**Product: male nut for 1/4 inch metal gasket face seal joints**

**Who needs it and why**
- Builders of gas and vacuum lines for chip-making tools join tubes with two welded glands that squeeze a flat metal gasket.
- They need the hollow, outside-threaded nut that pushes one gland toward the other.

**Volume**
- 100,000 a year.

**Must fit** (distances run back from the gland's bead tip)
- Gland, 316L, supplied loose before welding: shank 8.9 mm, collar 12.65 mm across, back of collar at 4.8 mm, fillet of up to 0.2 mm between them. Bead circle 7.85 mm.
- Female nut, 316, silver-plated thread: 9/16-18 UNF, right hand. Its mouth lies at 12.0 mm when tight.
- Spanner: 5/8 inch open end, jaws 6 mm thick. The grip starts at 15.7 mm, as on fittings already in service.

**Goals and limits**
- No longer than 20 mm, because gland tails are short.
- Runs up by hand. The fitter then holds this nut and turns the female nut a further 1/8 turn.
- Slides back along the line, up to a weld bead or bend, for a gasket change.
- Pushes the collar evenly: no more than 0.1 mm out of square across it.

**Loads**
- 8 kN clamp force to seat the gasket.
- 20 N m on the spanner.
- 350 bar in the line at room temperature.
- No permanent set under these together.

**Environment**
- Cleanroom air or an exhausted gas box; no contact with the process gas.
- From −20 to 537 °C.
- No grease, flakes or loose particles; must survive an ultrasonic wash in deionised water.

# The design

**What the joint asks of the nut**

The nut seals nothing. It is a strut between the female thread and the back of the gland's collar, and a handle for one spanner.

- Seating the gasket takes 8 kN.
- Pressure opens the joint over the bead circle: π/4 × 7.85² × 35 MPa = 1.69 kN. Only part of this reaches the nut, but I add all of it and size for 9.7 kN.
- The spanner adds 20 N m between the grip and the thread.

Three positions are fixed, measured back from the bead tip: collar at 4.8 mm, female nut's mouth at 12.0 mm, start of the grip at 15.7 mm. The nut therefore has 10.9 mm in front of its grip, and the female nut covers 7.2 mm of that.

**1. Fit the nut before the gland is welded**

A nut that could be fitted afterwards would have to pass the 12.65 mm collar. The thread's root is only 12.5 mm across, so no wall would remain. A split nut would need something to hold its halves together.

I choose a one-piece nut that slides over the shank before welding and stays captive. The price is that replacing a damaged nut means cutting the line.

**2. Push the collar with the nut's own end**

A loose thrust washer would protect the collar from rubbing. But this nut is held still while the female nut turns, so there is little rubbing to prevent. A 1 mm washer would also take 1 mm from the 6.15 mm of full thread and add a piece to lose.

The front end is a flat ring, 12.2 mm outside and 9.7 mm inside:

- Its outside lies within the collar even when the nut sits to one side on the shank, so the whole ring bears.
- It is smaller than the thread's root, so the groove runs out in the lead chamfer and never cuts the ring.
- The 9.7 mm mouth clears the gland's fillet. With the widest bore hard against the shank, about 0.25 mm is left for it.

The general tolerance of ±0.2 mm would let the ring overhang the collar by 0.02 mm, or leave about 0.15 mm for the 0.2 mm fillet. I therefore hold the outside to 12.1 to 12.2 mm and the mouth to 9.7 to 9.8 mm, and have both gauged.

**3. Harden the bar, because the ring is small**

At the smallest sizes allowed, the ring's area is π/4 × (12.1² − 9.8²) = 39.6 mm². At 9.7 kN it bears 245 MPa. That is the smallest section under the clamp force; the tube under the thread's root has 57.7 mm².

- Annealed 316 yields at 205 MPa, so it would set.
- Strain-hardened 316, ASTM A479 level 2, yields at 515 MPa, so the ring works at 0.48 of yield.
- Brass softens well below 537 °C. Plated carbon steel could shed its plating.

316 also expands like the gland and female nut, so heating changes the clamp force little through expansion. The female nut's silver prevents galling, so this thread needs neither grease nor plating.

**4. Put thread only where the female nut reaches**

The thread is 9/16-18 UNF-2A, with a pitch of 1.411 mm, drawn at 14.2 mm over the crests. Class 2A leaves some play for running it up by hand; whether that is enough inside the silver plating is to be tested.

Full crests run from 5.8 to 11.95 mm behind the bead tip, ending almost level with the female nut's mouth. That gives 6.15 / 1.411 = 4.4 turns. Taking half the pitch cylinder as metal, the mean shear at 9.7 kN is 9,700 / (π × 13.3 × 6.15 / 2) = 75 MPa.

The lead angle is about 1.9°. Even a friction coefficient of 0.1 gives 5.7°, so the thread holds without a locking device.

**5. Leave a neck for the threading tool**

Thread cut right up to the head would leave the tool no room to stop, and the female nut would never use those turns. Instead, a neck 12.1 mm across lies 0.2 mm below the root on each side. It is 2.7 mm long, plus a 1.05 mm ramp at 45°, and the groove runs out there.

The neck carries the spanner's torque but no clamp force. With the 9.1 mm bore its wall is 1.5 mm. Shear is 20,000 × 6.05 / 1,431 mm⁴ = 85 MPa, equivalent to 146 MPa in tension, or 0.28 of yield. Fillets of 0.5 mm soften both ends.

**6. Take the grip from the bar**

Two flats would suit the spanner but offer it only two positions per turn. A hexagon offers six, which matters between crowded lines.

The 5/8 inch hexagon is 15.875 mm across flats and 7.1 mm long. Its corners are turned back at 15°, which leaves 6.4 mm of full corner for the 6 mm jaws. The nut comes to 18.0 mm overall. When tight, 3.7 mm remains between hexagon and female nut, so the gasket stops the travel and the head does not.

**7. Let it slide on the gland**

The 9.1 mm bore, tolerance H11, leaves 0.2 to 0.29 mm on the 8.9 mm shank: free to slide and turn, yet guided. A 90° countersink, 12 mm across, opens the rear so the nut can run up to a weld bead or the start of a bend.

**Making 100,000 a year**

Cold heading would save bar, but 316 hardens quickly as it is formed, and the thread, neck, bore and drive face would still need turning. Round bar would need at least 18.3 mm diameter and six milled flats. Drawn hexagon bar arrives with the flats finished. About three fifths of it becomes chips.

1. Saw the 5/8 inch strain-hardened bar to lengths for the bar feeder.
2. Face, turn, drill, form the neck, bore and thread in one chucking, then part off. This keeps the drive face, bore and thread true to each other.
3. Grip the hexagon; face the rear, turn its corners and countersink. Nothing here needs a close fit to the front.
4. Tumble to remove burrs.
5. Passivate and wash. The through bore has no blind pocket to hold liquid, and passivation adds no thickness to the thread.
6. Gauge the thread with class 2A rings and the bore with a plug; gauge the drive ring's two diameters and inspect its face, which is called up at Ra 0.8 µm.

The thread is held square to the drive face within 0.025 mm over its length, about 0.05 mm across the face. The bore is held to the thread within 0.05 mm.

**Bought parts**

None go into the nut. Glands, gasket and female nut are bought separately for the joint.

The gland's 316L collar bears the same 245 MPa as the drive ring. Annealed 316L yields at about 170 MPa, so an annealed collar would dent. I specify strain-hardened glands with a certified yield of at least 350 MPa, which puts the collar at 0.70 of yield. They may cost more, and the brief names only 316L, so the buyer must still be asked to accept them. The nut's drawing carries this call.

**Assembly in the line**

1. Slide the nut over the gland's tail, thread toward the collar. Slide the female nut over the other gland's tail in the same way.
2. Weld each gland to its tube.
3. Fit a new gasket and line up the glands.
4. Run the female nut up by hand.
5. Hold this nut and turn the female nut 1/8 turn, which advances it 0.18 mm.
6. Leak-test the joint.

**Check against the brief**

- **Gland, female nut and grip position:** met at the drawn sizes; 9.1 mm bore, 9/16-18 UNF-2A thread, hexagon from 15.7 mm. The drive ring is held to 12.1 to 12.2 mm outside and 9.7 to 9.8 mm at the mouth, both gauged. That keeps the ring inside the collar and leaves (9.7 − 9.19) / 2 = 0.255 mm for the fillet, or 0.23 mm with the bore 0.025 mm off centre, as its position tolerance allows. Both sums take the mouth as centred on the thread. The general run-out of 0.2 mm could cost another 0.1 mm, too much for the fillet, so the drawing must also locate the ring's two diameters to the thread, within a position tolerance of 0.05 mm.
- **Length up to 20 mm:** met, 18.0 mm.
- **5/8 inch spanner, 6 mm jaws:** met, 6.4 mm at the corners.
- **Hand run-up:** to be tested with plated female nuts.
- **Sliding back to a weld or bend:** to be tested on welded lines; the countersink takes a bead only up to 12 mm across.
- **Push within 0.1 mm of square:** 0.05 mm is specified; to be tested by gauging.
- **8 kN, 20 N m and 350 bar without set:** met for the nut by calculation at room temperature; highest use is about 0.49 of yield, at the smallest drive face with a friction coefficient of 0.15. The gland's collar bears 245 MPa against the 350 MPa yield specified for it. Welding heat could soften it, so whether the collar dents after welding is to be tested. Fully annealed it would, so its yield after welding must be shown to stay above 245 MPa, or the gland needs its weld further from the collar.
- **−20 to 537 °C:** to be tested. Hardened bar loses strength when hot, and the room-temperature margin can't be carried over. Before release, the hot yield and creep of nut and collar must be worked out against the 202 MPa that 8 kN alone puts on the smallest ring.
- **No particles, ultrasonic wash:** to be tested by particle count.
- **100,000 a year:** the process suits it; cycle time is to be tested.

One weak spot remains in use. A hard pull of 36 N m could raise the clamp force in proportion, to 14.4 kN. The smallest drive face would then reach 364 MPa, 0.71 of yield, before any line pressure. That is above the 350 MPa specified for the glands, so the collar could dent, and the gland beads could be spoiled. The joint must be tightened by angle, not by feel.

design.py (build123d, millimetres) builds the pieces and their assembly, and ends with product, the parts list, where each made piece names the folder of its shop programs. Its other words: bodies: what moves as one, the first standing still; order: each copy with the way it comes from, and how far; stands: false if it is held, hung or bolted down; part_of: the larger machine; yearly: how many are made in a year; spec: the ratings, loads, sizes and flows of such a product; tolerances: datums, sizes and fits that matter, by piece.

FILE: design.py
from math import ceil, cos, radians, tan

from build123d import *


LENGTH = 18
HEX_FLATS = 25.4 * 5 / 8  # drawn bar, for a 5/8 inch spanner
HEX_FROM_BEAD = 15.7  # face seal 1/4 male, with its gland in place
HEX_FACE_D = 15.7  # flat ring on each side of the head
HEX_ANGLE = 15  # turned corners
THREAD_D = 14.29  # nominal size of 9/16-18 UNF, cut to class 2A, right hand, for the female nut of face seal 1/4
CREST_D = 14.2
CREST_LIMITS = [-0.17, 0.05]  # class 2A is 14.03 to 14.25
PITCH = 1.411
THREAD_ANGLE = 60
ROOT_D = 12.5
ROOT_FLAT = 0.25  # pitch diameter 13.29; class 2A is 13.22 to 13.33
THREAD_LENGTH = 8.2  # with both 45 degree chamfers
FACE_D = 12.2  # drive face, bears on the gland's collar of 12.65
BEAD_AHEAD = 4.8  # the gland's bead lies this far before the drive face
NECK_D = 12.1  # under the thread's root
NECK_FILLET = 0.5
BORE_D = 9.1  # slides on the gland shank of face seal 1/4, 8.9
MOUTH_D = 9.7  # clears the fillet behind the gland's collar
SINK_D = 12  # 90 degree rear countersink, clears a weld bead or a bend
SERVICE_C = [-20, 537]

HEX_LENGTH = BEAD_AHEAD + LENGTH - HEX_FROM_BEAD
HEX_CORNERS = HEX_FLATS / cos(radians(30))
HEX_CHAMFER = (HEX_CORNERS - HEX_FACE_D) / 2 * tan(radians(HEX_ANGLE))
NECK_END = LENGTH - THREAD_LENGTH
AXIS_Z = HEX_FLATS / 2
ON_FACE = [(FACE_D + MOUTH_D) / 4, 0, LENGTH]
ON_THREAD = [CREST_D / 2, 0, LENGTH - 2.5 * PITCH]  # third crest


def thread_groove():
    """One turn of the vee groove, reaching just past the crest."""
    root, top = ROOT_D / 2, CREST_D / 2 + 0.05
    half = ROOT_FLAT / 2 + (top - root) * tan(radians(THREAD_ANGLE / 2))
    with BuildPart() as groove:
        with BuildLine():
            Helix(PITCH, PITCH, root)
        with BuildSketch(Plane.XZ):
            Polygon((root, -ROOT_FLAT / 2), (top, -half), (top, half), (root, ROOT_FLAT / 2), align=None)
        sweep(is_frenet=True)
    return groove.part


def make_male_nut():
    """Axis along z, rear face at z = 0, drive face at z = LENGTH."""
    with BuildPart() as nut:
        # Turned outline: head, neck and thread
        with BuildSketch(Plane.XZ) as outline:
            Polygon(
                (0, 0),
                (HEX_FACE_D / 2, 0),
                (HEX_CORNERS / 2, HEX_CHAMFER),
                (HEX_CORNERS / 2, HEX_LENGTH - HEX_CHAMFER),
                (HEX_FACE_D / 2, HEX_LENGTH),
                (NECK_D / 2, HEX_LENGTH),
                (NECK_D / 2, NECK_END),
                (CREST_D / 2, NECK_END + (CREST_D - NECK_D) / 2),
                (CREST_D / 2, LENGTH - (CREST_D - FACE_D) / 2),
                (FACE_D / 2, LENGTH),
                (0, LENGTH),
                align=None,
            )
            fillet(outline.vertices().filter_by(lambda v: abs(v.X - NECK_D / 2) < 0.01), NECK_FILLET)
        revolve(axis=Axis.Z)

        # Thread, running out into the neck
        with Locations(*[(0, 0, LENGTH - turn * PITCH) for turn in range(ceil(THREAD_LENGTH / PITCH) + 1)]):
            add(thread_groove(), mode=Mode.SUBTRACT)

        # Spanner flats
        with BuildSketch():
            RegularPolygon(HEX_FLATS / 2, 6, major_radius=False)
        extrude(amount=LENGTH, mode=Mode.INTERSECT)

        # Through bore, chamfered at the drive face and countersunk at the rear
        with Locations((0, 0, LENGTH)):
            CounterSinkHole(BORE_D / 2, MOUTH_D / 2, counter_sink_angle=90)
        with Locations(Rot(180, 0, 0)):
            CounterSinkHole(BORE_D / 2, SINK_D / 2, counter_sink_angle=90)
    return nut.part


if __name__ == "__main__":
    assembly = Compound(children=[
        Location((0, 0, AXIS_Z), (0, -90, 150)) * make_male_nut(),  # Male nut-1
    ])

product = {
    "name": "Metal gasket face seal male nut, 1/4 inch",
    "yearly": 100000,
    "part_of": "metal gasket face seal joint of a gas line",
    "stands": False,
    "pieces": {
        "Male nut": {
            "folder": "male_nut", "finish": "stainless steel",
            "material": "stainless steel 316",
            "condition": "ASTM A479 strain-hardened level 2, yield 515 MPa min, certificate EN 10204 3.1",
            "threads": [{"male": True, "d": THREAD_D, "pitch": PITCH, "callout": "9/16-18 UNF-2A",
                         "from": [0, 0, LENGTH], "to": [0, 0, NECK_END]}],
        },
    },
    "bodies": {"nut": ["Male nut-1"]},
    "order": [{"put": ["Male nut-1"]}],
    "tolerances": {
        "Male nut": {
            "general": "ISO 2768-mK",
            "datums": [ON_FACE, ON_THREAD],  # A seats on the collar, B centres the nut in the female nut
            "note": "Datum A to Ra 0.8. Datum B is the thread's pitch cylinder, gauged with class 2A rings. "
                    "Datum A's ring is 12.1 to 12.2 outside and 9.7 to 9.8 at the mouth, both gauged. "
                    "Use only with strain-hardened 316L glands, certified yield 350 MPa min.",
            "features": [
                # Thread square to A: 0.025 over its length is 0.05 across the drive face
                {"at": ON_THREAD, "size": CREST_LIMITS, "position": 0.025},
                # Bore true to B
                {"at": [BORE_D / 2, 0, LENGTH / 2], "size": "H11", "position": 0.05, "ra": 1.6},
            ],
        },
    },
    "spec": {
        "size": [LENGTH, HEX_CORNERS, HEX_FLATS],
        "grams": 14,
        "mates": [
            ["Male nut-1", "face seal 1/4 male", [-LENGTH - BEAD_AHEAD, 0, AXIS_Z], [-1, 0, 0]],
            ["Male nut-1", "gland shank 8.9 and collar 12.65", [-LENGTH, 0, AXIS_Z], [-1, 0, 0]],
        ],
        "vacuum": [], "wetted": [],  # only the glands and the gasket meet the gas
        # Ratings of the whole joint with a stainless gasket; the pressure holds at room temperature.
        "bar": 350, "mbar": 1e-9, "range_c": SERVICE_C, "celsius": SERVICE_C,
        # Clamp force on the drive face; the spanner's 20 N m on the flats acts with it
        "loads": [{"on": "Male nut-1", "newtons": 8000, "way": [1, 0, 0], "at": [-LENGTH, 0, AXIS_Z]}],
    },
}
